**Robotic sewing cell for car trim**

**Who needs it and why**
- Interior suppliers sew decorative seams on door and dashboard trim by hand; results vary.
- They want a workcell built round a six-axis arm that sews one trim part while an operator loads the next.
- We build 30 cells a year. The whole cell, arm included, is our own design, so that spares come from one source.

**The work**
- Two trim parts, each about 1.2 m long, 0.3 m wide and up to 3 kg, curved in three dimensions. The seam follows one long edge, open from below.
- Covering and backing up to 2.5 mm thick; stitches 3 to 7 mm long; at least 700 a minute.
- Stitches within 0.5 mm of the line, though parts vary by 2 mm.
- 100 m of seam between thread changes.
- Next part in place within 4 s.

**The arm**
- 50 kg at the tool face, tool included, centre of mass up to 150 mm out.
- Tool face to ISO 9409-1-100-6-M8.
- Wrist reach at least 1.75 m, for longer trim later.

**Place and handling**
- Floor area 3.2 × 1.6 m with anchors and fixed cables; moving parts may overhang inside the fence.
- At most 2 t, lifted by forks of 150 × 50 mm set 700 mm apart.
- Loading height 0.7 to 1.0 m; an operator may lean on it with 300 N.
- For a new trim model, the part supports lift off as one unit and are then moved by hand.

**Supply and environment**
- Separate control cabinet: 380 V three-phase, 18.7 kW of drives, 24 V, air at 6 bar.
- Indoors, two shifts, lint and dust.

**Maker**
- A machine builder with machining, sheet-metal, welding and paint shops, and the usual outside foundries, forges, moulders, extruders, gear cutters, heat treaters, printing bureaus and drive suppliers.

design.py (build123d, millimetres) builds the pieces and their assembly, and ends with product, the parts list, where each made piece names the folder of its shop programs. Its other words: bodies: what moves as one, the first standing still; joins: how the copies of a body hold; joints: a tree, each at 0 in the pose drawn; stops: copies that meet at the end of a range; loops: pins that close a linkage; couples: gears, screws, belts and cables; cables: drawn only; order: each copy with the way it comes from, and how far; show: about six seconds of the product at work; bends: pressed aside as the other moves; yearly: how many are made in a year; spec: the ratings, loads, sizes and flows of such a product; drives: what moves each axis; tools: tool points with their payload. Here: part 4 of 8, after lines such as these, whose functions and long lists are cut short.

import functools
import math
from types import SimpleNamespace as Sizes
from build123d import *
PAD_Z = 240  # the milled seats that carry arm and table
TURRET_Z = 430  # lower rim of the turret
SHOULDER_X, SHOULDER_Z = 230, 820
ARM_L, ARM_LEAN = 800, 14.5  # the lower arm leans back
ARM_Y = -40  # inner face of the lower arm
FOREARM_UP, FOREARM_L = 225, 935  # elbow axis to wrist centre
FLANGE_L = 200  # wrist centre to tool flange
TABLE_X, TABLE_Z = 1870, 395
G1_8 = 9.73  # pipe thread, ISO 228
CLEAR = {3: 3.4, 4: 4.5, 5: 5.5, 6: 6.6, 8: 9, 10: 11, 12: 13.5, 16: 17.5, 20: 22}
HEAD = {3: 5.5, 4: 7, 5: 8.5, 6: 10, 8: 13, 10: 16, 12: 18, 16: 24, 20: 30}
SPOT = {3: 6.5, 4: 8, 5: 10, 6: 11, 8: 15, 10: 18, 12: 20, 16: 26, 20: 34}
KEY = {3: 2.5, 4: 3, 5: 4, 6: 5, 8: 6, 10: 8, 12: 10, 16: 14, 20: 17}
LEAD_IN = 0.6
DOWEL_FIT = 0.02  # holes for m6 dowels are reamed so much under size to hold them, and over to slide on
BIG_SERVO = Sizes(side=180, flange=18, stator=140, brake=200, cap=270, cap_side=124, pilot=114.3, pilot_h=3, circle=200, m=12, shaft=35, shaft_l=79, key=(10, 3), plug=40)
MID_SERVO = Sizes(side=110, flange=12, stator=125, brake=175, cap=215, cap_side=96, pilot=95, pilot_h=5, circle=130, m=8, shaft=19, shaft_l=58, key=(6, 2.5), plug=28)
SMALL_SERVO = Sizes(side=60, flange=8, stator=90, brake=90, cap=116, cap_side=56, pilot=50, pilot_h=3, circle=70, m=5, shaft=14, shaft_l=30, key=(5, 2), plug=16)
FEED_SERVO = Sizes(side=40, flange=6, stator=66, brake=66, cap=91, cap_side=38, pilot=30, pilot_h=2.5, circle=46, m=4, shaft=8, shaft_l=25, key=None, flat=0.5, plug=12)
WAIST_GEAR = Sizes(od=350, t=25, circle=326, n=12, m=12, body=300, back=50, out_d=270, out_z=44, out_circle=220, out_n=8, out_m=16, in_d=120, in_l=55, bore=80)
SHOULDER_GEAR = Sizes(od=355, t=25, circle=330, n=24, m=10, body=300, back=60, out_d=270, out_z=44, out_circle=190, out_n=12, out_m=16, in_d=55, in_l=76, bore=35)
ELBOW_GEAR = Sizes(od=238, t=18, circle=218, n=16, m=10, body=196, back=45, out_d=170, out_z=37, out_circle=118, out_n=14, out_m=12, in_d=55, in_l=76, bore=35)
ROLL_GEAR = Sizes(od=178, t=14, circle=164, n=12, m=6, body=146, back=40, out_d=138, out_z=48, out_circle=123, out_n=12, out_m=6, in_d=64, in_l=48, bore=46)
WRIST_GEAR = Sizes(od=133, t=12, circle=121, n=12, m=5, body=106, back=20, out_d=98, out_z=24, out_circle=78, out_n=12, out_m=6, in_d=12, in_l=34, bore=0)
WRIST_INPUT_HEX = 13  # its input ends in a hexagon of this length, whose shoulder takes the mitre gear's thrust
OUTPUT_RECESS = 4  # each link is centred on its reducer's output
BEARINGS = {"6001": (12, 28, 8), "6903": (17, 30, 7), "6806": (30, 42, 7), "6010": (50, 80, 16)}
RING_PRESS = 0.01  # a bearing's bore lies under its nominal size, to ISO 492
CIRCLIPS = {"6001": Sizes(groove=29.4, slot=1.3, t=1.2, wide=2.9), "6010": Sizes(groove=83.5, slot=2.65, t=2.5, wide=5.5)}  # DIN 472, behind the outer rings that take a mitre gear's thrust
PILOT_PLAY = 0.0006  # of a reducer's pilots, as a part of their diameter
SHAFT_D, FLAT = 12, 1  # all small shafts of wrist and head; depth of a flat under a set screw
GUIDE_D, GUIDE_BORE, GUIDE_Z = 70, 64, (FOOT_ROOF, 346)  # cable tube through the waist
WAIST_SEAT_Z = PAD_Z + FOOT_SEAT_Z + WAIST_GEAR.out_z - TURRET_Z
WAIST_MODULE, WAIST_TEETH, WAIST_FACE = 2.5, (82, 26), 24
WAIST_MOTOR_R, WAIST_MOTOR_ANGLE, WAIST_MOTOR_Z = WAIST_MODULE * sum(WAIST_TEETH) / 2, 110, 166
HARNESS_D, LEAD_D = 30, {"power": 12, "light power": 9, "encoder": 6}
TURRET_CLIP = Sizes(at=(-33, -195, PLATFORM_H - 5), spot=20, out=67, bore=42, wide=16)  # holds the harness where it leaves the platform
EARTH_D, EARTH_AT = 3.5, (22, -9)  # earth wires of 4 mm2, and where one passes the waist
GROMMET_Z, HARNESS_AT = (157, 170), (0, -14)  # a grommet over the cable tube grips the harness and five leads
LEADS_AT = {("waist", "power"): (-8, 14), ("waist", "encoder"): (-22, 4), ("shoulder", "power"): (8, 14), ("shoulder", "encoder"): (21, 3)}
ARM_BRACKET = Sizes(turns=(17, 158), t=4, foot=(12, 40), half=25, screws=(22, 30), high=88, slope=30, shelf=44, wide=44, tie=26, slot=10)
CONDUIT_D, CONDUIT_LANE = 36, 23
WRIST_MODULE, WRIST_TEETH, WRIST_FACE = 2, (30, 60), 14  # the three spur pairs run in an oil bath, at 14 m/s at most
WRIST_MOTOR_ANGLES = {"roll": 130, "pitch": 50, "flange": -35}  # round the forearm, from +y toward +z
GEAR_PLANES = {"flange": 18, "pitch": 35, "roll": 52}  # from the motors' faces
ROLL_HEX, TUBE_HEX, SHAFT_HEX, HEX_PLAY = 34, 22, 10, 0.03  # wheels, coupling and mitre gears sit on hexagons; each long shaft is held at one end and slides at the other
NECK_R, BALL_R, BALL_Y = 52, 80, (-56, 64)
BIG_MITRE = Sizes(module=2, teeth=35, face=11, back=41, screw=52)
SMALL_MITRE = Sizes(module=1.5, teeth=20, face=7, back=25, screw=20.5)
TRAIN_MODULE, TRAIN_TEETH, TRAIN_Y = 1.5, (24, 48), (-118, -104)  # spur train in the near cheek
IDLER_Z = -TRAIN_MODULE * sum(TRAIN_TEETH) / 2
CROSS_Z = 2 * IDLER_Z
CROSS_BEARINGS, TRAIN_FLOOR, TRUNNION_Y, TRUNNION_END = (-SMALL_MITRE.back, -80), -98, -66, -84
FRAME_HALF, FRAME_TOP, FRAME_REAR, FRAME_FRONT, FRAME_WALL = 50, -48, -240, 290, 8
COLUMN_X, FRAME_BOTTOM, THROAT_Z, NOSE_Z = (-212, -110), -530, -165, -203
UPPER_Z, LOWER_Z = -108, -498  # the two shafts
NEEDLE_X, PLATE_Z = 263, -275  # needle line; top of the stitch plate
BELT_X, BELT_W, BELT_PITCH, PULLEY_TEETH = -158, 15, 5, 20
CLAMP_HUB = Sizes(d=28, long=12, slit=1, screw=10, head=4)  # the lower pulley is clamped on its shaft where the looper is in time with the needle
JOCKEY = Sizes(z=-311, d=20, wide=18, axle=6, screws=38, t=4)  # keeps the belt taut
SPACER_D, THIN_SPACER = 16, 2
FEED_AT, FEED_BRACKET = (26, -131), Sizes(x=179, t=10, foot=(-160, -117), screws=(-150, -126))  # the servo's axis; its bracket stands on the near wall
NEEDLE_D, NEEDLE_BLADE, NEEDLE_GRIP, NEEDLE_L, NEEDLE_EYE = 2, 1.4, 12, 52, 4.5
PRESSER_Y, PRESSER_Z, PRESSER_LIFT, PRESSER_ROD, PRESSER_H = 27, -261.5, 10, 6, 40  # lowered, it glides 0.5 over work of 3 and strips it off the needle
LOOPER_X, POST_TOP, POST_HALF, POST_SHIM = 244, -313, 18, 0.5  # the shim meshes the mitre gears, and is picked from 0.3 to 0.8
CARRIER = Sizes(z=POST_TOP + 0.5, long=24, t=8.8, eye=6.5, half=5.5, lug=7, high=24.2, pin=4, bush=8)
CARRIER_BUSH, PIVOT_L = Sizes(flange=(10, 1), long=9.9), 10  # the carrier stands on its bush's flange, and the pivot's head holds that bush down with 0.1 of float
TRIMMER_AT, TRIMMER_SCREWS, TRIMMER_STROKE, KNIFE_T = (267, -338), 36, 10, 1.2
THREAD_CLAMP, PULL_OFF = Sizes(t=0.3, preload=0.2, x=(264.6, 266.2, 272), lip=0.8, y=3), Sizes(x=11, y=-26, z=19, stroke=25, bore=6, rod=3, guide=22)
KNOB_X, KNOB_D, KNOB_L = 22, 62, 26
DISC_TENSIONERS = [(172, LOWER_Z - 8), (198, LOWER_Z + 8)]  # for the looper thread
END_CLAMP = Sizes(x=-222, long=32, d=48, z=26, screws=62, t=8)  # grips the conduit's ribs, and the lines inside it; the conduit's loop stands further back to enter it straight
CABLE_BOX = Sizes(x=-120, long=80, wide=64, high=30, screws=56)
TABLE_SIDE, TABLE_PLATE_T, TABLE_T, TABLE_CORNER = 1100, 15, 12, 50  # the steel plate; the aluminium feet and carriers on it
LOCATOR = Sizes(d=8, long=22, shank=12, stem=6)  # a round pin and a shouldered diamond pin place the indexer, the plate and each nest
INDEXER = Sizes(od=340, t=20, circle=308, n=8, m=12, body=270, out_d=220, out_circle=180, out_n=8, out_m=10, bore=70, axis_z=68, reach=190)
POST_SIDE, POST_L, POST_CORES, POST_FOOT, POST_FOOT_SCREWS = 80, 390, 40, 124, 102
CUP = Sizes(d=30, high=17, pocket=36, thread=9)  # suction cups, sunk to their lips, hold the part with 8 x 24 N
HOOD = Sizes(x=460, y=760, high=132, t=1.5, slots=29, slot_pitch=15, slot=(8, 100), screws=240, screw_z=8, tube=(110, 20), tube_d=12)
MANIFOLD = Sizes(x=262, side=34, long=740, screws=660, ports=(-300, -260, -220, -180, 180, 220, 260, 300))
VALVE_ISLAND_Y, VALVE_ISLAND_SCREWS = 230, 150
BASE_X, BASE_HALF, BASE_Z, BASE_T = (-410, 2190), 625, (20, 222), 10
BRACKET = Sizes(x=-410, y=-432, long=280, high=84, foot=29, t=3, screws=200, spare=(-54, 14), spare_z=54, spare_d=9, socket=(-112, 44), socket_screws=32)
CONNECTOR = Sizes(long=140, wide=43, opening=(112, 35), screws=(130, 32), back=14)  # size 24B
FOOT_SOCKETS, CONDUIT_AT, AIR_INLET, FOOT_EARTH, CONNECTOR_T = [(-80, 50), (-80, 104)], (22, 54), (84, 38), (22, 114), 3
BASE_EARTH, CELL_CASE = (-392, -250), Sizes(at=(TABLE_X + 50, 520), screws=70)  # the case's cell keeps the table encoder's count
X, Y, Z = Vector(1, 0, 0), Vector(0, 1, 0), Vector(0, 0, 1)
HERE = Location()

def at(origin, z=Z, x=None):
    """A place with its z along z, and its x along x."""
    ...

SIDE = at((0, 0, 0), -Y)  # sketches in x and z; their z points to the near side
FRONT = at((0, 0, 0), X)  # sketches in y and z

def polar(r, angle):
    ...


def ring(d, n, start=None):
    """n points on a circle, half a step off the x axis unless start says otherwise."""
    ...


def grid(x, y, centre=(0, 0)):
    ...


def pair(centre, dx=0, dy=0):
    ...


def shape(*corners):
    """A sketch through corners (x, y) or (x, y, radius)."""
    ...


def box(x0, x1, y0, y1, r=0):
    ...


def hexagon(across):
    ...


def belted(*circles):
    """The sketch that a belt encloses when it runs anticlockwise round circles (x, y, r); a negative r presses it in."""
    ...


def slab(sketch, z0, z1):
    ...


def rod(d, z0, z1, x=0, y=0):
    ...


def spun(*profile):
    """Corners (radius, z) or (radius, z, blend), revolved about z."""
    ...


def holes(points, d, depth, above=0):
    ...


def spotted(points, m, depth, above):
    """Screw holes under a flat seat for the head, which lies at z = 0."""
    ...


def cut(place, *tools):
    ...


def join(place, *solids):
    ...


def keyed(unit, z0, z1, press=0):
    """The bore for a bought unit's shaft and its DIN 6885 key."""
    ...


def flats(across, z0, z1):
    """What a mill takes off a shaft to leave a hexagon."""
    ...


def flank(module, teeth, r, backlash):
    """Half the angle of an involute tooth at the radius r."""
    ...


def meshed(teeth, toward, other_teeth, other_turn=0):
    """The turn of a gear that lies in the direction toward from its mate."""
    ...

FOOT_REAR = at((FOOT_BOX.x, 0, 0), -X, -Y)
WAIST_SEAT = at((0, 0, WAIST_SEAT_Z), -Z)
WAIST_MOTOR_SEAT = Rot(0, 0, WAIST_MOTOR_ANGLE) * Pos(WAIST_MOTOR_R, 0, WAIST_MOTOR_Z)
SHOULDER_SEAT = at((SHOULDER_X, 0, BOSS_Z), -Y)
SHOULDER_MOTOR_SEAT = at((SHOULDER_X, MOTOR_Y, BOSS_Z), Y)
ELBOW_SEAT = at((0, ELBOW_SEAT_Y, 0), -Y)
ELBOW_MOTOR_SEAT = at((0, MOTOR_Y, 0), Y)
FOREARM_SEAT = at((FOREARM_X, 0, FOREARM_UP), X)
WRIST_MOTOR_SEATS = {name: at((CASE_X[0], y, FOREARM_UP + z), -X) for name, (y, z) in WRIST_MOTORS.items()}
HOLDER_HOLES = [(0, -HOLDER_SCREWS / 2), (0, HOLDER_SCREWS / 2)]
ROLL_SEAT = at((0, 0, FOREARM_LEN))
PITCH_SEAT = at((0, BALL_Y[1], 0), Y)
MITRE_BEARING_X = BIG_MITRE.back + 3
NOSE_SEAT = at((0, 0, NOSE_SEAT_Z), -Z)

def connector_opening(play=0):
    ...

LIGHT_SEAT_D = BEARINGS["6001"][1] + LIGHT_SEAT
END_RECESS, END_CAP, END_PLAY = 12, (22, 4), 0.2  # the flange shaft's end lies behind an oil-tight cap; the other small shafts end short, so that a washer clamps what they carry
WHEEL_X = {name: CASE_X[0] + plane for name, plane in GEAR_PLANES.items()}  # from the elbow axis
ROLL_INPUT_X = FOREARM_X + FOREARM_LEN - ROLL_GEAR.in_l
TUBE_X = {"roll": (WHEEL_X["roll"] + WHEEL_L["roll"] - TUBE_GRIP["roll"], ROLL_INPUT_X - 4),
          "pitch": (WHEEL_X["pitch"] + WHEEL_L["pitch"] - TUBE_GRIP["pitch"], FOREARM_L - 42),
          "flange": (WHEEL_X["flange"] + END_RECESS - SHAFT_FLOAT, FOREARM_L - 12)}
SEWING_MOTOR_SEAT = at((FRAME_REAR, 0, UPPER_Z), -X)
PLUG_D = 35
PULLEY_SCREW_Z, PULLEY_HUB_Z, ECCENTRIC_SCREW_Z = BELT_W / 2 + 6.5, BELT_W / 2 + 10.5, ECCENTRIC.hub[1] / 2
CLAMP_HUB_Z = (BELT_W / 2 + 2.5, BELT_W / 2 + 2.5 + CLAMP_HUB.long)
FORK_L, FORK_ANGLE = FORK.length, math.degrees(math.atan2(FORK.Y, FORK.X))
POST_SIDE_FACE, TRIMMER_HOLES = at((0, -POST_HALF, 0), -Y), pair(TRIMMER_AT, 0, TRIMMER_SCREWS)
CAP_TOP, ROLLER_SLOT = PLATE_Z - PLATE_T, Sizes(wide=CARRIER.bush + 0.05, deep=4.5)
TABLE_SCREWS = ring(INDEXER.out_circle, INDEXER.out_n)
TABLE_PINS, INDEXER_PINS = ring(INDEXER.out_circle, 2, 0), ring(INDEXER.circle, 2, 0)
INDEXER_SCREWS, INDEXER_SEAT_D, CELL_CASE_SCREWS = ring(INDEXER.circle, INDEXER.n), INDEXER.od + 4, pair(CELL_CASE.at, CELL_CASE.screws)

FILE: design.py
# ---- Bought parts
@functools.cache
def make_screw(standard, m, long):
    socket = lambda across, top, deep: slab(shape(*ring(across * 1.155, 6)), top - deep, top)
    tip = min(0.12 * m, 0.6)
    shank = [(0, -long), (m / 2 - tip, -long), (m / 2, tip - long)]
    with BuildPart() as screw:
        if standard == "ISO4762":
            add(spun(*shank, (m / 2, 0), (HEAD[m] / 2, 0), (HEAD[m] / 2, 0.9 * m), (HEAD[m] / 2 - 0.1 * m, m), (0, m)))
            cut(HERE, socket(KEY[m], m, 0.55 * m))
        elif standard == "ISO7380":
            r, high = {3: 2.85, 4: 3.8, 5: 4.75, 6: 5.25}[m], 0.55 * m
            add(spun(*shank, (m / 2, 0), (r, 0), (r, 0.15 * high), (0.9 * r, 0.4 * high), (0.42 * r, high), (0, high)))
            cut(HERE, socket({3: 2, 4: 2.5, 5: 3, 6: 4}[m], high, 0.6 * high))
        elif standard == "ISO10642":
            add(spun(*shank, (m / 2, -0.62 * m), (1.12 * m, 0), (0, 0)))
            cut(HERE, socket({3: 2, 8: 5}[m], 0, 0.4 * m))
        elif standard == "ISO4017":
            add(spun(*shank, (m / 2, 0), (0, 0)))
            add(socket({8: 13}[m], 0.66 * m, 0.66 * m))
        else:  # ISO4026
            add(spun(*shank, (m / 2, 0), (0, 0)))
            cut(HERE, socket(m / 2, 0, 0.45 * min(m, long)))
    return screw.part


def make_nut(m, across, high, collar=0):
    with BuildPart() as nut:
        add([slab(hexagon(across), 0, high), rod(0.9 * across, 0, high + collar)])
        cut(HERE, rod(m, 0, high + collar))
    return nut.part


def make_dowel(d, long):
    with BuildPart() as dowel:
        add(spun((0, 0), (0.4 * d, 0), (d / 2, 0.1 * d), (d / 2, long - 0.1 * d), (0.4 * d, long), (0, long)))
    return dowel.part


def make_diamond_pin(d, long, shank):
    """Its head is relieved to two lands, on y, and stands on a shoulder over the stem."""
    r, lands = LOCATOR.stem / 2, shape(*[(x * d, y * d) for x, y in ((0.35, 0), (0.1, 0.55), (-0.1, 0.55), (-0.35, 0), (-0.1, -0.55), (0.1, -0.55))])
    with BuildPart() as pin:
        add(make_dowel(d, long))
        cut(HERE, rod(2 * d, shank, long) - slab(lands, shank, long), rod(2 * d, 0, shank))
        add(spun((0, 0), (r - LEAD_IN, 0), (r, LEAD_IN), (r, shank), (0, shank)))
    return pin.part


def make_circlip(bearing):
    size = CIRCLIPS[bearing]
    with BuildPart() as clip:
        add(make_sleeve(size.groove - 2 * size.wide, size.groove - 0.02, size.t))
        cut(HERE, slab(box(-size.wide, size.wide, -size.groove, 0), 0, size.t))
    return clip.part


def make_shoulder_screw():
    with BuildPart() as screw:
        add([rod(3, -7, 0), rod(CARRIER.pin, 0, PIVOT_L), rod(7, PIVOT_L, PIVOT_L + 3)])
        cut(HERE, slab(hexagon(2), PIVOT_L + 1.2, PIVOT_L + 3))
    return screw.part


def make_carrier_bush():
    flange, t = CARRIER_BUSH.flange
    with BuildPart() as bush:
        add([rod(flange, 0, t), rod(CARRIER.bush, 0, CARRIER_BUSH.long)])
        cut(HERE, rod(CARRIER.pin + 0.03, 0, CARRIER_BUSH.long))
    return bush.part


def make_sleeve(bore, outside, long):
    with BuildPart() as sleeve:
        add(spun((bore / 2, 0), (outside / 2, 0), (outside / 2, long), (bore / 2, long)))
    return sleeve.part


def make_end_cap():
    d, long = END_CAP
    with BuildPart() as cap:
        add(rod(d, 0, long))
        cut(HERE, rod(d - 3, 1.5, long))
    return cap.part


def make_spacer(long):
    return make_sleeve(SHAFT_D + 0.2, SPACER_D, long)


@functools.cache
def make_inner_ring(name):
    bore, outside, wide = BEARINGS[name]
    return make_sleeve(bore - RING_PRESS, bore + 0.32 * (outside - bore), wide)


@functools.cache
def make_outer_ring(name):
    bore, outside, wide = BEARINGS[name]
    inner, shield = (bore + 0.32 * (outside - bore)) / 2 + 0.05, (outside - 0.3 * (outside - bore)) / 2
    with BuildPart() as outer:
        add(spun((inner, 0.3), (shield, 0.3), (shield, 0), (outside / 2, 0), (outside / 2, wide), (shield, wide), (shield, wide - 0.3), (inner, wide - 0.3)))
    return outer.part


def servo_section(servo):
    """A square whose corners are cleared for the screws."""
    half, notch = servo.side / 2 - 1, servo.circle / 2 / math.sqrt(2) - SPOT[servo.m] / 2 - 1
    quarter = [(half, notch, 2), (notch, notch, 0.4 * SPOT[servo.m]), (notch, half, 2)]
    return shape(*[(i * x, j * y, r) for i, j in ((1, 1), (-1, 1), (-1, -1), (1, -1)) for x, y, r in quarter[::i * j]])


def plug(d, base, z):
    """A socket on the +y side with its angled plug, whose cable leaves to the rear."""
    return [rod(d, base - 2, base + 1.2 * d).moved(at((0, 0, z), Y)), rod(0.8 * d, z - 1.2 * d, z, 0, base + 0.7 * d)]


def power_plug(servo):
    return servo.side / 2 - 1, servo.plug * 0.8 - servo.stator


def encoder_plug(servo):
    return servo.cap_side / 2, servo.plug * 0.5 - servo.cap


def make_servo_stator(servo):
    half = servo.side / 2
    with BuildPart() as stator:
        add(slab(box(-half, half, -half, half, servo.side / 8), -servo.flange, 0))
        cut(HERE, *holes(ring(servo.circle, 4), CLEAR[servo.m], servo.flange))
        add([rod(servo.pilot - 0.03, 0, servo.pilot_h), slab(servo_section(servo), -servo.stator, -servo.flange), *plug(servo.plug, *power_plug(servo))])
        cut(HERE, rod(servo.shaft + 0.2, -servo.stator, servo.pilot_h), rod(0.5 * servo.side + 1.6, 12 - servo.stator, -servo.flange - 8))
    return stator.part


def key(unit, z0, z1):
    """DIN 6885, as it stands out of its shaft."""
    wide, high = unit.key
    return slab(box(0, unit.shaft / 2 + high, -wide / 2, wide / 2), z0, z1)


def make_servo_rotor(servo):
    with BuildPart() as rotor:
        add([rod(servo.shaft, -servo.brake - 14, servo.shaft_l), rod(0.5 * servo.side, 12.5 - servo.stator, -servo.flange - 8.5)])
        if servo.key:
            add(key(servo, 0.3 * servo.shaft_l, servo.shaft_l - 2))
        else:
            cut(HERE, slab(box(servo.shaft / 2 - servo.flat, servo.shaft, -servo.shaft, servo.shaft), 0.3 * servo.shaft_l, servo.shaft_l))
    return rotor.part


def make_servo_brake(servo):
    with BuildPart() as brake:
        add(slab(servo_section(servo), -servo.brake, -servo.stator))
        cut(HERE, rod(servo.shaft + 0.6, -servo.brake, -servo.stator))
    return brake.part


def make_servo_encoder(servo):
    half = servo.cap_side / 2
    with BuildPart() as encoder:
        add(slab(shape(*[(*p, 0.3 * half) for p in grid(2 * half, 2 * half)]) & servo_section(servo), -servo.cap, -servo.brake))
        add(plug(0.6 * servo.plug, *encoder_plug(servo)))
        cut(HERE, rod(servo.shaft + 0.6, -servo.brake - 15, -servo.brake))
    return encoder.part


RACE = 2


def make_reducer_case(gear):
    bore, room, body, front = gear.in_d / 2 + 0.4, gear.out_d / 2 + 0.1, gear.body / 2 * (1 - PILOT_PLAY), gear.out_z - OUTPUT_RECESS - 2
    with BuildPart() as case:
        add(spun((bore, -gear.back), (body - 1, -gear.back), (body, 1 - gear.back), (body, 0), (gear.od / 2, 0), (gear.od / 2, gear.t - 1), (gear.od / 2 - 1, gear.t), (body, gear.t), (body, front),
                 (room, front), (room, 0.1), (room + RACE, 0.1), (room + RACE, 6 - gear.back), (bore, 6 - gear.back)))
        cut(HERE, *holes(ring(gear.circle, gear.n), CLEAR[gear.m], 0, gear.t))
    return case.part


def thread_depth(m):
    return 2 * m + 2


def make_reducer_output(gear):
    hollow, pilot = gear.bore / 2, gear.out_d / 2 * (1 - PILOT_PLAY)
    with BuildPart() as output:
        add(spun((gear.in_d / 2 + 2.1, 6.1 - gear.back), (gear.out_d / 2 + RACE, 6.1 - gear.back), (gear.out_d / 2 + RACE, 0), (pilot, 0), (pilot, gear.out_z),
                 (hollow, gear.out_z), (hollow, 4.1), (gear.in_d / 2 + 2.1, 4.1)))
        cut(at((0, 0, gear.out_z)), *holes(ring(gear.out_circle, gear.out_n), gear.out_m, thread_depth(gear.out_m)))
    return output.part


def make_reducer_input(gear, screws=(), m=0):
    with BuildPart() as shaft:
        add([rod(gear.in_d, -gear.in_l, 4), rod(gear.in_d + 4, 6.1 - gear.back, 4)])
        if gear.bore == BIG_SERVO.shaft:
            cut(HERE, *keyed(BIG_SERVO, -gear.in_l, -15))
        elif gear.bore:
            cut(HERE, rod(gear.bore, -gear.in_l, 4), *holes(screws, m, gear.in_l, thread_depth(m) - gear.in_l))
        else:
            cut(HERE, flats(SHAFT_HEX, -gear.in_l, WRIST_INPUT_HEX - gear.in_l))
    return shaft.part


INDEXER_H = TABLE_Z - TABLE_PLATE_T - PAD_Z
INDEXER_MOTOR_SEAT = at((0, INDEXER.reach, INDEXER.axis_z), Y)


def make_indexer_case():
    top, side, room = INDEXER_H - 8, MID_SERVO.side / 2 + 5, INDEXER.out_d / 2 + 0.1
    with BuildPart() as case:
        add(spun((INDEXER.bore / 2, 0), (INDEXER.od / 2, 0), (INDEXER.od / 2, INDEXER.t), (INDEXER.body / 2, INDEXER.t), (INDEXER.body / 2, top - 3), (INDEXER.body / 2 - 3, top),
                 (room, top), (room, 120.1), (room + RACE, 120.1), (room + RACE, 99.9), (room, 99.9), (room, 40), (INDEXER.bore / 2, 40)))
        join(INDEXER_MOTOR_SEAT, slab(box(-side, side, -side, side, 8), -18, 0), rod(84, -68, -18))
        cut(HERE, *holes(INDEXER_SCREWS, CLEAR[INDEXER.m], 0, INDEXER.t), *holes(INDEXER_PINS, LOCATOR.d + DOWEL_FIT, 0, INDEXER.t))
        cut(INDEXER_MOTOR_SEAT, rod(MID_SERVO.pilot, -6, 0), rod(36.2, -90.1, 0), rod(44.2, -70.1, -63.9), *holes(ring(MID_SERVO.circle, 4), MID_SERVO.m, thread_depth(MID_SERVO.m)))
    return case.part


def make_indexer_output():
    with BuildPart() as output:
        add(spun((INDEXER.bore / 2, 40.1), (INDEXER.out_d / 2, 40.1), (INDEXER.out_d / 2, INDEXER_H), (INDEXER.bore / 2, INDEXER_H)))
        add(rod(INDEXER.out_d + 2 * RACE, 100, 120) - rod(INDEXER.bore, 100, 120))
        cut(at((0, 0, INDEXER_H)), *holes(TABLE_SCREWS, INDEXER.out_m, thread_depth(INDEXER.out_m)), *holes(TABLE_PINS, LOCATOR.d + DOWEL_FIT, LOCATOR.shank))
    return output.part


def make_indexer_input():
    """In the servo's coordinates."""
    with BuildPart() as shaft:
        add([rod(36, 14, 79.7), rod(44, 64, 70)])
        cut(HERE, *keyed(MID_SERVO, 14, MID_SERVO.shaft_l + 2))
    return shaft.part


def make_mitre_gear(gear, hub, bores):
    """Straight teeth that run to the apex at the origin; the hub is on +z and a gap on +x. hub: (diameter, from, to)."""
    m, pitch = gear.module, gear.module * gear.teeth / 2
    cone, s = pitch * math.sqrt(2), math.sqrt(0.5)
    inner = 1 - gear.face / cone
    on_back = lambda h, k=1: (k * (pitch + s * h), k * (pitch - s * h))
    front, back = on_back(-1.75 * m, inner), on_back(-2.25 * m)
    side = [polar(cone + h * m, 180 / (gear.teeth * math.sqrt(2)) - flank(m, gear.teeth * math.sqrt(2), cone + h * m, 0.03 * m)) for h in (-1.25, -0.7, 0, 0.6, 1.3)]
    gap = [(*on_back(u - cone), v * way) for way in (1, -1) for u, v in side[::way]]
    tooth_gap = Solid.make_loft([Wire.make_polygon([(k * r, k * v, k * z) for r, z, v in gap]) for k in (inner - 0.05, 1.05)], ruled=True)
    with BuildPart() as mitre:
        add(spun((0, front[1]), front, on_back(m, inner), on_back(m), back, (0, back[1])))
        with PolarLocations(0, gear.teeth):
            add(tooth_gap, mode=Mode.SUBTRACT)
        add([rod(d, max(z0, back[1]), z1) for d, z0, z1 in hub])
        cut(HERE, *bores)
    return mitre.part


def mitre_screw(gear):
    return at((0, 0, gear.screw), X)


def make_driving_mitre():
    """Its hub runs in a 6010; it holds the flange shaft's bearing, and takes the pitch shaft."""
    bore, _, wide = BEARINGS["6010"]
    end = MITRE_BEARING_X + wide + 2
    return make_mitre_gear(BIG_MITRE, [(bore + 4, 0, MITRE_BEARING_X), (bore, MITRE_BEARING_X, end)],
                           [rod(LIGHT_SEAT_D, 0, 38), rod(20, 0, end), slab(hexagon(TUBE_HEX + HEX_PLAY), 42, end), rod(5, 0, bore).moved(mitre_screw(BIG_MITRE))])


def make_driven_mitre():
    shoulder = BALL_Y[1] - WRIST_GEAR.in_l + WRIST_INPUT_HEX
    return make_mitre_gear(BIG_MITRE, [(30, 0, shoulder)], [slab(hexagon(SHAFT_HEX + HEX_PLAY), 0, shoulder)])


MITRE_HUB = (22, 0, SMALL_MITRE.back)


def make_small_mitre(bore):
    return make_mitre_gear(SMALL_MITRE, [MITRE_HUB], [slab(bore, 0, SMALL_MITRE.back), rod(4, 0, 12).moved(mitre_screw(SMALL_MITRE))])


PULLEY_R = PULLEY_TEETH * BELT_PITCH / (2 * math.pi)


def pulley_rim():
    """HTD 5M; z = 0 is the middle of the belt."""
    face, tip = BELT_W / 2 + 1, PULLEY_R - 0.572
    with BuildPart() as pulley:
        with BuildSketch(Plane.XY.offset(-face)):
            Circle(tip)
            with PolarLocations(tip, PULLEY_TEETH):
                add(shape((0.3, -1.8), (0.3, 1.8), (-2.2, 1.2), (-2.2, -1.2)), mode=Mode.SUBTRACT)
        extrude(amount=2 * face)
        add([rod(36, -face - 1.5, -face), rod(36, face, face + 1.5)])
    return pulley.part


def make_pulley():
    with BuildPart() as pulley:
        add([pulley_rim(), rod(23, 0, PULLEY_HUB_Z)])
        cut(HERE, rod(SHAFT_D + 0.02, -20, 20))
        cut(at((0, 0, PULLEY_SCREW_Z), Y), rod(4, 0, 12))
    return pulley.part


CLAMP_SCREW = at((CLAMP_HUB.screw, CLAMP_HUB.head, (sum(CLAMP_HUB_Z) + CLAMP_HUB.slit) / 2), Y)


def make_clamp_pulley():
    """One slit parts half of the hub from the flange, and a screw closes the other."""
    (start, end), d, slit = CLAMP_HUB_Z, CLAMP_HUB.d, CLAMP_HUB.slit
    with BuildPart() as pulley:
        add([pulley_rim(), rod(d, start, end)])
        cut(HERE, rod(SHAFT_D + 0.02, -20, end), slab(box(0, d, -slit / 2, slit / 2), start, end), slab(box(0, d, -d, d), start, start + slit))
        cut(CLAMP_SCREW, rod(HEAD[4] + 0.4, 0, d), rod(CLEAR[4], -CLAMP_HUB.head, 0), rod(4, -d, 0))
    return pulley.part


def make_belt():
    """HTD 5M, from the upper pulley at the origin along x."""
    span = UPPER_Z - LOWER_Z
    loop, arc = 2 * span + PULLEY_TEETH * BELT_PITCH, math.pi * PULLEY_R

    def point(s, out):
        s %= loop
        way, s = (1, s) if s < loop / 2 else (-1, s - loop / 2)
        x, y = (s, PULLEY_R + out) if s < span else Vector(span, 0).add(polar(PULLEY_R + out, 90 - 180 * (s - span) / arc)).to_tuple()[:2]
        return (x, y) if way > 0 else (span - x, -y)

    teeth = [point(k * BELT_PITCH + u, out) for k in range(round(loop / BELT_PITCH)) for u, out in ((-1.6, -0.5), (-0.9, -2.5), (0.9, -2.5), (1.6, -0.5))]
    with BuildPart() as belt:
        add(slab(belted((0, 0, PULLEY_R + 1.2), (span, 0, PULLEY_R + 1.2)), -BELT_W / 2, BELT_W / 2))
        cut(HERE, slab(shape(*teeth), -BELT_W, BELT_W))
    return belt.part


JOCKEY_OUT = FRAME_HALF - FRAME_WALL - PULLEY_R - 1.22 - JOCKEY.d / 2  # from the wall to the roller's axis


def make_jockey_fork():
    half = JOCKEY.wide / 2 + 0.2
    with BuildPart() as fork:
        add([slab(box(-half - 4, half + 4, -25, 25, 3), 0, JOCKEY.t), *[slab(box(way * half, way * (half + 4), -7, 7), 0, JOCKEY_OUT + 6) for way in (-1, 1)]])
        join(FRONT, rod(JOCKEY.axle, -half, half, 0, JOCKEY_OUT))
        cut(HERE, *holes(pair((0, 0), 0, JOCKEY.screws), CLEAR[4], 0, JOCKEY.t))
    return fork.part


COUPLING_SCREWS = [(22, SMALL_SERVO.shaft / 2), (43, SHAFT_D / 2 - FLAT)]  # where each set screw is, and its tip from the axis


def make_coupling():
    with BuildPart() as coupling:
        add(rod(28, 14, 50))
        cut(HERE, *keyed(SMALL_SERVO, 14, SMALL_SERVO.shaft_l + 1), rod(SHAFT_D + 0.02, 14, 50))
        cut(at((0, 0, 0), -X), *[rod(4, 0, 15, 0, -z) for z, _ in COUPLING_SCREWS])
    return coupling.part


def make_needle():
    with BuildPart() as needle:
        add(spun((0, 0), (NEEDLE_BLADE / 2, 3), (NEEDLE_BLADE / 2, NEEDLE_L - 18), (NEEDLE_D / 2, NEEDLE_L - 15), (NEEDLE_D / 2, NEEDLE_L), (0, NEEDLE_L)))
        cut(at((0, 0, NEEDLE_EYE), Y), rod(0.6, -2, 2))
    return needle.part


CYLINDER_L = 52


def make_presser_cylinder():
    with BuildPart() as cylinder:
        add([slab(shape(*ring(19, 6, 0)), -5, 0), rod(16, 0, 28), rod(13, 28, CYLINDER_L)])
        cut(HERE, rod(PRESSER_ROD + 0.1, -5, 10), rod(10.1, 9.9, 26.1))
    return cylinder.part


def make_presser_rod():
    with BuildPart() as piston:
        add([rod(PRESSER_ROD, PRESSER_Z + 12 - NOSE_Z, 20), rod(10, 20, 26)])
    return piston.part


def make_block(x, y, high, screws, m, seat_z, r=4, extras=()):
    """A bought unit in a plain housing, screwed down through counterbores."""
    with BuildPart() as unit:
        add(slab(box(-x / 2, x / 2, -y / 2, y / 2, r), 0, high))
        chamfer(unit.faces().sort_by(Axis.Z)[-1].edges(), r / 3)
        if extras:
            add(list(extras))
        cut(at((0, 0, seat_z)), *spotted(screws, m, seat_z, high + 40))
    return unit.part


def discs(x, y, z, d=24):
    """Two tension discs under their spring and thumb nut."""
    return spun((0, 0), (d / 2, 0), (d / 2 - 2, 2), (d / 2, 4), (4, 4), (4, 12), (d / 3, 12), (d / 3, 19), (0, 19)).moved(Pos(x, y, z))


def make_stud_unit(head, m, long):
    """A bought unit that screws in by its own stud."""
    with BuildPart() as unit:
        add([head, rod(m, -long, 0)])
    return unit.part


def make_wire_eye(out, bore, wire):
    """A ring on a stem with an M4 stud; what it guides runs along x."""
    r = (bore + wire) / 2
    return make_stud_unit(rod(7, 0, 2).fuse(rod(3, 0, out - r), Solid.make_torus(r, wire / 2, Plane((0, 0, out), z_dir=X))), 4, 7)


def make_eye_bolt():
    with BuildPart() as eye:
        add([rod(30, 0, 10), rod(12, -20.5, 0), Solid.make_torus(21, 6, Plane((0, 0, 27), z_dir=Y))])
    return eye.part


def make_thread_cone():
    with BuildPart() as cone:
        add(spun((5, 0), (24, 0), (24, 8), (23, 10), (18, 116, 4), (9, 116), (8, 124), (5, 124)))
    return cone.part


HOLDER_Z = 50


def make_conduit_holder():
    with BuildPart() as holder:
        add(slab(box(-28, 28, -48, 48, 6), 0, 10))
        join(FRONT, slab(box(-29, 29, 5, HOLDER_Z), -27, 27), rod(58, -27, 27, 0, HOLDER_Z), rod(74, -27, -11, 0, HOLDER_Z), rod(74, 11, 27, 0, HOLDER_Z))
        cut(FRONT, rod(CONDUIT_D + 3, -30, 30, 0, HOLDER_Z))
        cut(HERE, *holes(HOLDER_HOLES, CLEAR[6], 0, 10))
    return holder.part


def make_conduit_clip():
    r, half, out = TURRET_CLIP.bore / 2, TURRET_CLIP.wide / 2, TURRET_CLIP.out
    with BuildPart() as clip:
        add([rod(18, 0, 8), rod(12, 8, out - r), rod(6, -10, 0)])
        join(SIDE, rod(2 * r + 8, -half, half, 0, out))
        cut(SIDE, rod(2 * r, -half, half, 0, out))
    return clip.part


def make_conduit_tie():
    """Round the conduit, which runs along x, and the web under it, whose top is z = 0."""
    r = CONDUIT_D / 2
    loop = lambda t: shape((-r - t, -ARM_BRACKET.t - t, t), (r + t, -ARM_BRACKET.t - t, t), (r + t, 2 * r + t, r + t), (-r - t, 2 * r + t, r + t))
    with BuildPart() as tie:
        join(FRONT, slab(loop(1.5), -3.8, 3.8), slab(box(-4, 4, 2 * r, 2 * r + 6, 1), -5, 5))
        cut(FRONT, slab(loop(0), -5, 5))
    return tie.part


TIE_WEB_Z = HOLDER_Z - CONDUIT_D / 2

def make_tie_mount():
    under = TIE_WEB_Z - ARM_BRACKET.t
    saddle = slab(box(-10, 10, -CONDUIT_D / 2, CONDUIT_D / 2, 3), under - 7, TIE_WEB_Z) - slab(box(-5, 5, -CONDUIT_D, CONDUIT_D), under - 3, under)
    return make_stud_unit(saddle.fuse(rod(22, 0, 4), rod(14, 4, under - 7)), 6, 10)


def make_post_tie():
    """It takes in the tubes on the post's -x side."""
    half = POST_SIDE / 2
    loop = lambda t: shape((half + t, -half - t), (half + t, half + t), (-half - 13 - t, half + 3 + t, 3 + t), (-half - 13 - t, -half - 3 - t, 3 + t))
    with BuildPart() as tie:
        add(slab(loop(1.2), -2.4, 2.4))
        cut(HERE, slab(loop(0), -2.4, 2.4))
    return tie.part


def make_connector():
    """A panel housing with its hood; the inserts stand through the plate."""
    long, wide = CONNECTOR.long / 2, CONNECTOR.wide / 2
    with BuildPart() as connector:
        add([slab(box(-long, long, -wide, wide, 4), 0, 4), slab(box(10 - long, long - 10, -wide, wide, 6), 4, 29), slab(connector_opening(0.5), -CONNECTOR.back, 0)])
        join(SIDE, slab(shape((10 - long, 29), (long - 10, 29), (long - 10, 70, 10), (20, 85, 10), (-20, 85, 10), (10 - long, 70, 10)), 1 - wide, wide - 1))
        cut(HERE, *holes(grid(*CONNECTOR.screws), CLEAR[4], 0, 4))
    return connector.part


BULKHEAD_BACK = CONNECTOR_T + 14


def make_bulkhead(d, bore):
    """A gland or fitting; its nut behind the panel is a separate piece."""
    with BuildPart() as bulkhead:
        add(spun((bore / 2, -BULKHEAD_BACK), (d / 2, -BULKHEAD_BACK), (d / 2, 0), (0.65 * d, 0), (0.65 * d, 4), (0.55 * d, 4), (0.55 * d, 0.5 * d), (0.6 * d, 0.5 * d), (0.6 * d, d), (0.5 * d, 1.2 * d), (bore / 2, 1.2 * d)))
    return bulkhead.part


def make_panel_nut(d):
    with BuildPart() as nut:
        add(slab(shape(*ring(1.45 * d, 6)), 0, 5))
        cut(HERE, rod(d, 0, 5))
    return nut.part


def make_grease_nipple():
    with BuildPart() as nipple:
        add([slab(shape(*ring(8, 6)), 0, 3), spun((0, -5.5), (3, -5.5), (3, 3), (2.2, 5), (2.2, 6.5), (3.25, 8.3, 1.5), (1.6, 10.5), (0, 10.5))])
    return nipple.part


def make_screw_plug(m):
    with BuildPart() as screw:
        add([rod(m + 4, 0, 3), rod(m, -m, 0)])
        cut(HERE, slab(hexagon(m / 2), 0.5, 3))
    return screw.part


TERMINAL_T, SERRATED_T = 1, 0.8


def terminal_end(m):
    return 2 * m + 4, 0, 3


def make_ring_terminal(m):
    end, *axis = terminal_end(m)
    with BuildPart() as terminal:
        add(slab(belted((0, 0, m - 0.5), (m + 2, 0, 2.5)), 0, TERMINAL_T))
        join(FRONT, rod(5.6, m + 2, end, *axis))
        cut(HERE, rod(m + 0.4, 0, TERMINAL_T))
    return terminal.part


def make_harness_grommet():
    with BuildPart() as grommet:
        add(rod(GUIDE_D + 7, *GROMMET_Z))
        cut(HERE, rod(HARNESS_D, *GROMMET_Z, *HARNESS_AT), rod(EARTH_D, *GROMMET_Z, *EARTH_AT), *[rod(LEAD_D[kind], *GROMMET_Z, *p) for (_, kind), p in LEADS_AT.items()])
    return grommet.part


def make_hood_grommet():
    r = HOOD.tube_d / 2
    with BuildPart() as grommet:
        add(spun((4, 2), (8, 2, 0.8), (8, 0), (r, 0), (r, -HOOD.t), (r + 0.5, -HOOD.t), (r - 0.5, -HOOD.t - 3), (4, -HOOD.t - 3)))
    return grommet.part


def make_table_socket():
    return make_block(56, 52, 46, pair((0, 0), 0, BRACKET.socket_screws), 5, 7)


VALVE_GLAND = at((-15, 32, 20), Y)


def make_valve_box():
    with BuildPart() as valves:
        add(make_block(110, 64, 42, pair((0, 0), 80), 4, 6))
        cut(VALVE_GLAND, rod(12, -10, 0))
    return valves.part


GLANDS = {12: Sizes(across=15, nut=16.8, shoulder=16.5, tip=12, long=22, bore=6), 16: Sizes(across=19, nut=21.2, shoulder=19, tip=15.2, long=25, bore=10)}


def make_gland(m):
    size = GLANDS[m]
    with BuildPart() as gland:
        add([slab(hexagon(size.across), 0, 3.5), rod(m, -8, 0),
             spun((0, 0), (size.tip / 2, 0), (size.tip / 2, 5.5), (size.nut / 2, 5.5), (size.nut / 2, size.shoulder), (size.tip / 2, size.long), (0, size.long))])
        cut(HERE, rod(size.bore, -8, size.long))
    return gland.part


TAKE_UP = (-2, -26, 14)  # the eye of the tensioner's spring
PULL_OFF_AXIS = at((PULL_OFF.x, 0, PULL_OFF.z), Y)


def pull_off_eye(x):
    return Solid.make_torus(2.5, 0.6, Plane((x, PULL_OFF.y, PULL_OFF.z), z_dir=X))


def make_tensioner():
    """Its air cylinder opens the discs and drives the pull-off."""
    spring = [slab(box(0.2, 2, -26.5, -17), 11, 14.5), Solid.make_torus(3, 0.6, Plane(TAKE_UP, z_dir=Y))]
    guide = [rod(2, PULL_OFF.y + 2.2, -15).moved(at((PULL_OFF.guide, 0, PULL_OFF.z), Y)), pull_off_eye(PULL_OFF.guide)]
    with BuildPart() as tensioner:
        add(make_block(78, 38, 12, pair((0, 0), 60), 4, 6, extras=[discs(-14, 0, 12), slab(box(6, 24, -16, 16, 2), 12, 26), *spring, *guide]))
        cut(PULL_OFF_AXIS, rod(PULL_OFF.bore + 0.1, 11.95 - PULL_OFF.stroke, 15.05), rod(PULL_OFF.rod + 0.1, -20, 0))
    return tensioner.part


def make_pull_off():
    """Drawn in."""
    with BuildPart() as piston:
        join(PULL_OFF_AXIS, rod(PULL_OFF.bore, 12, 15), rod(PULL_OFF.rod, PULL_OFF.y + 2.2, 12))
        add(pull_off_eye(PULL_OFF.x))
    return piston.part


def make_thread_sensor():
    return make_block(78, 42, 8, pair((0, 0), 60), 4, 4, extras=[slab(box(-24, 24, y - 7, y + 7, 2), 8, 20) for y in (-11, 11)])


def make_scanner():
    return make_block(60, 84, 44, pair((0, 0), 0, 30), 4, 6)


def box_wall(x, y, way):
    return at((x, y, CABLE_BOX.high / 2), way)


BOX_INLETS = [box_wall(-CABLE_BOX.long / 2, y, -X) for y in (-13, 13)]  # power and signals
BOX_OUTLETS = [*[box_wall(x, CABLE_BOX.wide / 2, Y) for x in (-20, 0)], box_wall(-20, -CABLE_BOX.wide / 2, -Y), *[box_wall(CABLE_BOX.long / 2, y, X) for y in (20, -20)]]


def make_cable_box():
    with BuildPart() as case:
        add(make_block(CABLE_BOX.long, CABLE_BOX.wide, CABLE_BOX.high, pair((0, 0), CABLE_BOX.screws), 4, 6))
        cut(HERE, *[rod(m, -8, 0).moved(place) for m, places in ((16, BOX_INLETS), (12, BOX_OUTLETS)) for place in places])
    return case.part


CONDUIT_LINES = [(10, (-7, -4)), (8, (7, -4)), (6, (0, 8))]  # power, signals and air, as they lie in the conduit


def make_end_clamp():
    """Along x."""
    half, z = END_CLAMP.long / 2, END_CLAMP.z
    with BuildPart() as clamp:
        add(slab(box(-half, half, -END_CLAMP.screws / 2 - 7, END_CLAMP.screws / 2 + 7, 4), 0, END_CLAMP.t))
        join(FRONT, rod(END_CLAMP.d, -half, half, 0, z), slab(box(-18, 18, 0, z), -half, half))
        cut(FRONT * Pos(0, z), rod(CONDUIT_D, -half, half - 8), *[rod(d, 0, half, *p) for d, p in CONDUIT_LINES])
        cut(HERE, *holes(pair((0, 0), 0, END_CLAMP.screws), CLEAR[6], 0, END_CLAMP.t))
    return clamp.part


def make_looper_tensioner():
    second = Vector(DISC_TENSIONERS[1]) - Vector(DISC_TENSIONERS[0])
    plate = slab(belted((0, 0, 12), (second.X, second.Y, 12)), 0, 3)
    return make_stud_unit(plate.fuse(discs(0, 0, 3, 22), discs(second.X, second.Y, 3, 22)), 4, 7)


KNIFE_STEM, KNIFE_TOP = (1, 5), CAP_TOP - 0.03 - TRIMMER_AT[1]


def knife_slide(x0, x1, play=0):
    return [slab(box(x0, x1, 32 - play, 38 + play), 1 - play, 6 + play), slab(box(x0, x1, 32, KNIFE_TOP), 2 - play, 5 + play)]


ON_TRIMMER = (POST_SIDE_FACE * Pos(TRIMMER_AT)).inverse()  # from the head's coordinates to the trimmer's
KNIFE_UNDER, CLAMP_LEG_Y = TRIMMER_AT[1] + KNIFE_TOP - KNIFE_T, -POST_HALF - 1


def clamp_leg(top):
    return slab(box(*THREAD_CLAMP.x[1:], CLAMP_LEG_Y - THREAD_CLAMP.t, CLAMP_LEG_Y), TRIMMER_AT[1] + 40, top)


def make_trimmer():
    with BuildPart() as case:
        add(make_block(14, 56, 8, pair((0, 0), 0, TRIMMER_SCREWS), 4, 4, 3, [slab(box(-12, 9, 24, 48, 2), 0, 8)]))
        cut(HERE, *knife_slide(KNIFE_STEM[0] - TRIMMER_STROKE, KNIFE_STEM[1], 0.05))
        cut(ON_TRIMMER, clamp_leg(KNIFE_UNDER))
    return case.part


def make_knife():
    """Drawn back. Its spear slides under the stitch plate past the threads, and the bevelled throat behind its barb draws them over the slot's edge."""
    (rear, front), side = (TRIMMER_AT[0] + x for x in KNIFE_STEM), -POST_HALF - 2
    throat = (NEEDLE_X + 5.8, -1.2)
    blade = shape((front, side), (front, -2.4), (*throat, 0.3), (NEEDLE_X + 6.6, 2.2), (NEEDLE_X + 2.2, -3), (rear, -6), (rear, side))
    with BuildPart() as knife:
        add(knife_slide(*KNIFE_STEM))
        join(ON_TRIMMER, slab(blade, KNIFE_UNDER, KNIFE_UNDER + KNIFE_T))
        cut(ON_TRIMMER * Pos(throat[0] + 0.6, throat[1] + 0.4, KNIFE_UNDER), spun((0, 0), (1.1, 0), (0.3, KNIFE_T), (0, KNIFE_T)))
    return knife.part


def make_thread_clamp():
    """A leaf that stands in a slot of the trimmer's case and presses up under the knife's throat; its rear edge is turned down, so that the knife rides on."""
    (rear, knee, front), t, top = THREAD_CLAMP.x, THREAD_CLAMP.t, KNIFE_UNDER + THREAD_CLAMP.preload
    section = shape((front, top), (knee, top), (rear, top - THREAD_CLAMP.lip), (rear, top - THREAD_CLAMP.lip - t), (knee, top - t), (front, top - t))
    with BuildPart() as leaf:
        join(ON_TRIMMER * SIDE, slab(section, -THREAD_CLAMP.y, 4))
        join(ON_TRIMMER, slab(box(knee, front, CLAMP_LEG_Y, 0), top - t, top), clamp_leg(top))
    return leaf.part


def make_cell_case():
    return make_block(CELL_CASE.screws + 12, 26, 24, pair((0, 0), CELL_CASE.screws), 4, 4)


def make_spool_pin():
    return make_stud_unit(rod(10, 0, 128), 6, 12)


def make_cap_plug():
    r = PLUG_D / 2
    ribs = [p for z in (1, 3.5) for p in ((r, z), (r + 0.4, z), (r, z + 2))]
    with BuildPart() as cap:
        add(spun((0, -2), (19, -2), (19, 0), (r, 0), *ribs, (r, 6), (15, 6), (15, 0), (0, 0)))
    return cap.part


FITTING_L, AIR_BORE = 19, 3.5


def make_fitting():
    with BuildPart() as fitting:
        add([slab(hexagon(13), 0, 5), rod(11.8, 5, FITTING_L - 2.5), rod(10, 5, FITTING_L), rod(G1_8, -6, 0)])
        cut(HERE, rod(4.5, -6, FITTING_L))
    return fitting.part


def make_suction_cup():
    r, bore = CUP.d / 2, AIR_BORE / 2
    with BuildPart() as cup:
        add([slab(hexagon(14), 0, 5), rod(G1_8, -7.5, 0), spun((bore, 5), (6.5, 5), (6.5, 9.5), (11.3, 12.3), (r, CUP.high - 0.6), (r, CUP.high), (r - 1, CUP.high), (10, 14), (bore, 14))])
        cut(HERE, rod(AIR_BORE, -7.5, CUP.high))
    return cup.part


def make_manifold():
    ports = [rod(12, MANIFOLD.side, MANIFOLD.side + 22, 0, y) for y in MANIFOLD.ports]
    plugs = [(rod(20, 0, 4) - slab(hexagon(8), 1, 4)).moved(at((0, way * MANIFOLD.long / 2, MANIFOLD.side / 2), Y * way)) for way in (-1, 1)]
    return make_block(MANIFOLD.side, MANIFOLD.long, MANIFOLD.side, pair((0, 0), 0, MANIFOLD.screws), 6, 26, 2, ports + plugs)


def make_valve_island():
    valves = [slab(box(x - 12, x + 12, -40, 40, 2), 30, 76) for x in (-42, -14, 14, 42)]
    return make_block(VALVE_ISLAND_SCREWS + 20, 90, 30, pair((0, 0), VALVE_ISLAND_SCREWS), 6, 16, extras=valves)


# ---- Where the links stand
SHOULDER = Vector(SHOULDER_X, 0, SHOULDER_Z)
ELBOW = SHOULDER + Vector(0, 0, ARM_L).rotate(Axis.Y, -ARM_LEAN)
WRIST = ELBOW + Vector(FOREARM_L, 0, FOREARM_UP)
FLANGE = WRIST - Z * FLANGE_L
ON_FOOT, ON_TURRET, ON_ELBOW, ON_WRIST, ON_HEAD, ON_TABLE = (Pos(p) for p in (Z * PAD_Z, Z * TURRET_Z, ELBOW, WRIST, FLANGE, (TABLE_X, 0, TABLE_Z)))
ON_ARM = at(SHOULDER + Y * ARM_Y, -Y, ELBOW - SHOULDER)
ON_FOREARM, ON_INDEXER, ON_PLATE = ON_ELBOW * FOREARM_SEAT, Pos(TABLE_X, 0, PAD_Z), ON_FOOT * FOOT_REAR
DECK_Z = BASE_Z[1] + BASE_T
ON_BRACKET = Pos(BRACKET.x, BRACKET.y, DECK_Z) * Rot(0, 0, 90)
ON_SOCKET = ON_BRACKET * at((0, 0, 0), Y, -X)
OVER = Rot(180, 0, 0)


def up(z):
    return Pos(0, 0, z)


def turn(angle):
    return Rot(0, 0, angle)


def on(place, points, z=0):
    return [place * Pos(x, y, z) for x, y in points]


def mitre_pair(apex, first, second, gear, angle=0):
    """Two mitre gears in mesh; first and second are the ways their hubs point, and the first is turned by the angle."""
    return at(apex, first, second) * turn(angle), at(apex, second, first) * turn(180 / gear.teeth - angle)


def along_forearm(x):
    return ON_ELBOW * at((x, 0, FOREARM_UP), X)


def along_head(x, z, clock=None):
    return ON_HEAD * at((x, 0, z), X, clock)


# Reducers and motors, each on its seat
GEARS = {"waist": (WAIST_GEAR, ON_TURRET * WAIST_SEAT), "shoulder": (SHOULDER_GEAR, ON_TURRET * SHOULDER_SEAT), "elbow": (ELBOW_GEAR, ON_ELBOW * ELBOW_SEAT),
         "roll": (ROLL_GEAR, ON_FOREARM * ROLL_SEAT), "pitch": (WRIST_GEAR, ON_WRIST * PITCH_SEAT), "flange": (WRIST_GEAR, ON_WRIST * NOSE_SEAT)}
GEAR_AT = {name: place for name, (_, place) in GEARS.items()}
MOTOR_AT = {"waist": ON_TURRET * WAIST_MOTOR_SEAT, "shoulder": ON_TURRET * SHOULDER_MOTOR_SEAT, "elbow": ON_ELBOW * ELBOW_MOTOR_SEAT,
            **{name: ON_ELBOW * place for name, place in WRIST_MOTOR_SEATS.items()}, "table": ON_INDEXER * INDEXER_MOTOR_SEAT, "sewing": ON_HEAD * SEWING_MOTOR_SEAT,
            "feed": ON_HEAD * at((FEED_BRACKET.x, *FEED_AT), -X)}
SERVOS = {"Large servo": (BIG_SERVO, ["waist", "shoulder", "elbow"]), "Medium servo": (MID_SERVO, ["roll", "pitch", "flange", "table"]), "Sewing servo": (SMALL_SERVO, ["sewing"]),
          "Feed servo": (FEED_SERVO, ["feed"])}
PLUG_TURN = {"waist": -90, "shoulder": 90, "elbow": 180, "flange": -90, "table": -90, "sewing": 180, "feed": 90}
WHEEL_TURN = -180 / SMALL_MITRE.teeth  # the three wheels stand with their teeth in line, so that the pinions slide in
ROTOR_TURN = {"sewing": 180, "feed": FORK_ANGLE + 180, "waist": WAIST_MOTOR_ANGLE - meshed(WAIST_TEETH[1], WAIST_MOTOR_ANGLE, WAIST_TEETH[0]),
              **{name: meshed(WRIST_TEETH[0], angle, WRIST_TEETH[1], WHEEL_TURN) for name, angle in WRIST_MOTOR_ANGLES.items()}}
STATOR_AT = {name: place * OVER * turn(PLUG_TURN.get(name, 0)) for name, place in MOTOR_AT.items()}
ROTOR_AT = {name: place * OVER * turn(ROTOR_TURN.get(name, 0)) for name, place in MOTOR_AT.items()}

# Gears and shafts
WAIST_WHEEL_AT = ON_TURRET * up(WAIST_SEAT_Z + WAIST_GEAR.in_l - 3)
WAIST_PINION_AT = ROTOR_AT["waist"] * up(BIG_SERVO.shaft_l) * OVER
PINION_AT = {name: ROTOR_AT[name] * (up(GEAR_PLANES[name]) if name == "flange" else up(GEAR_PLANES[name] + WRIST_FACE) * OVER) for name in WRIST_MOTOR_ANGLES}
COUPLING_AT = along_forearm(ROLL_INPUT_X) * turn(WHEEL_TURN)
WHEEL_AT = {name: along_forearm(x) * turn(WHEEL_TURN) for name, x in WHEEL_X.items()}
SHAFT_AT = {name: along_forearm(rear) * turn(WHEEL_TURN) for name, (rear, _) in TUBE_X.items()}
IDLER_TURN = meshed(TRAIN_TEETH[1], -90, TRAIN_TEETH[0])
UPPER_CROSS, IDLER_AT, LOWER_CROSS = (ON_WRIST * SIDE * Pos(0, z) for z in (0, IDLER_Z, CROSS_Z))
CROSS_SHAFTS = [UPPER_CROSS, LOWER_CROSS * turn(meshed(TRAIN_TEETH[0], -90, TRAIN_TEETH[1], IDLER_TURN) + 90)]
IDLER_BEARING_AT = IDLER_AT * up(3 - TRAIN_Y[1])
SHAFT_ENDS = [SHAFT_AT["flange"] * OVER, *[place * up(-TRAIN_Y[0]) for place in CROSS_SHAFTS], IDLER_BEARING_AT * up(BEARINGS["6001"][2])]
CROSS_RINGS = [-CROSS_BEARINGS[0], -CROSS_BEARINGS[1] - BEARINGS["6001"][2]]
PITCH_MITRES = mitre_pair(WRIST, -X, Y, BIG_MITRE, -WHEEL_TURN)
KNOB_MITRES = mitre_pair(FLANGE + Vector(KNOB_X, 0, UPPER_Z), X, -Y, SMALL_MITRE)
FLANGE_MITRES = mitre_pair(WRIST + Z * CROSS_Z, -Y, -Z, SMALL_MITRE)
LOOPER_MITRES = mitre_pair(FLANGE + Vector(LOOPER_X, 0, LOWER_Z), Z, -X, SMALL_MITRE)
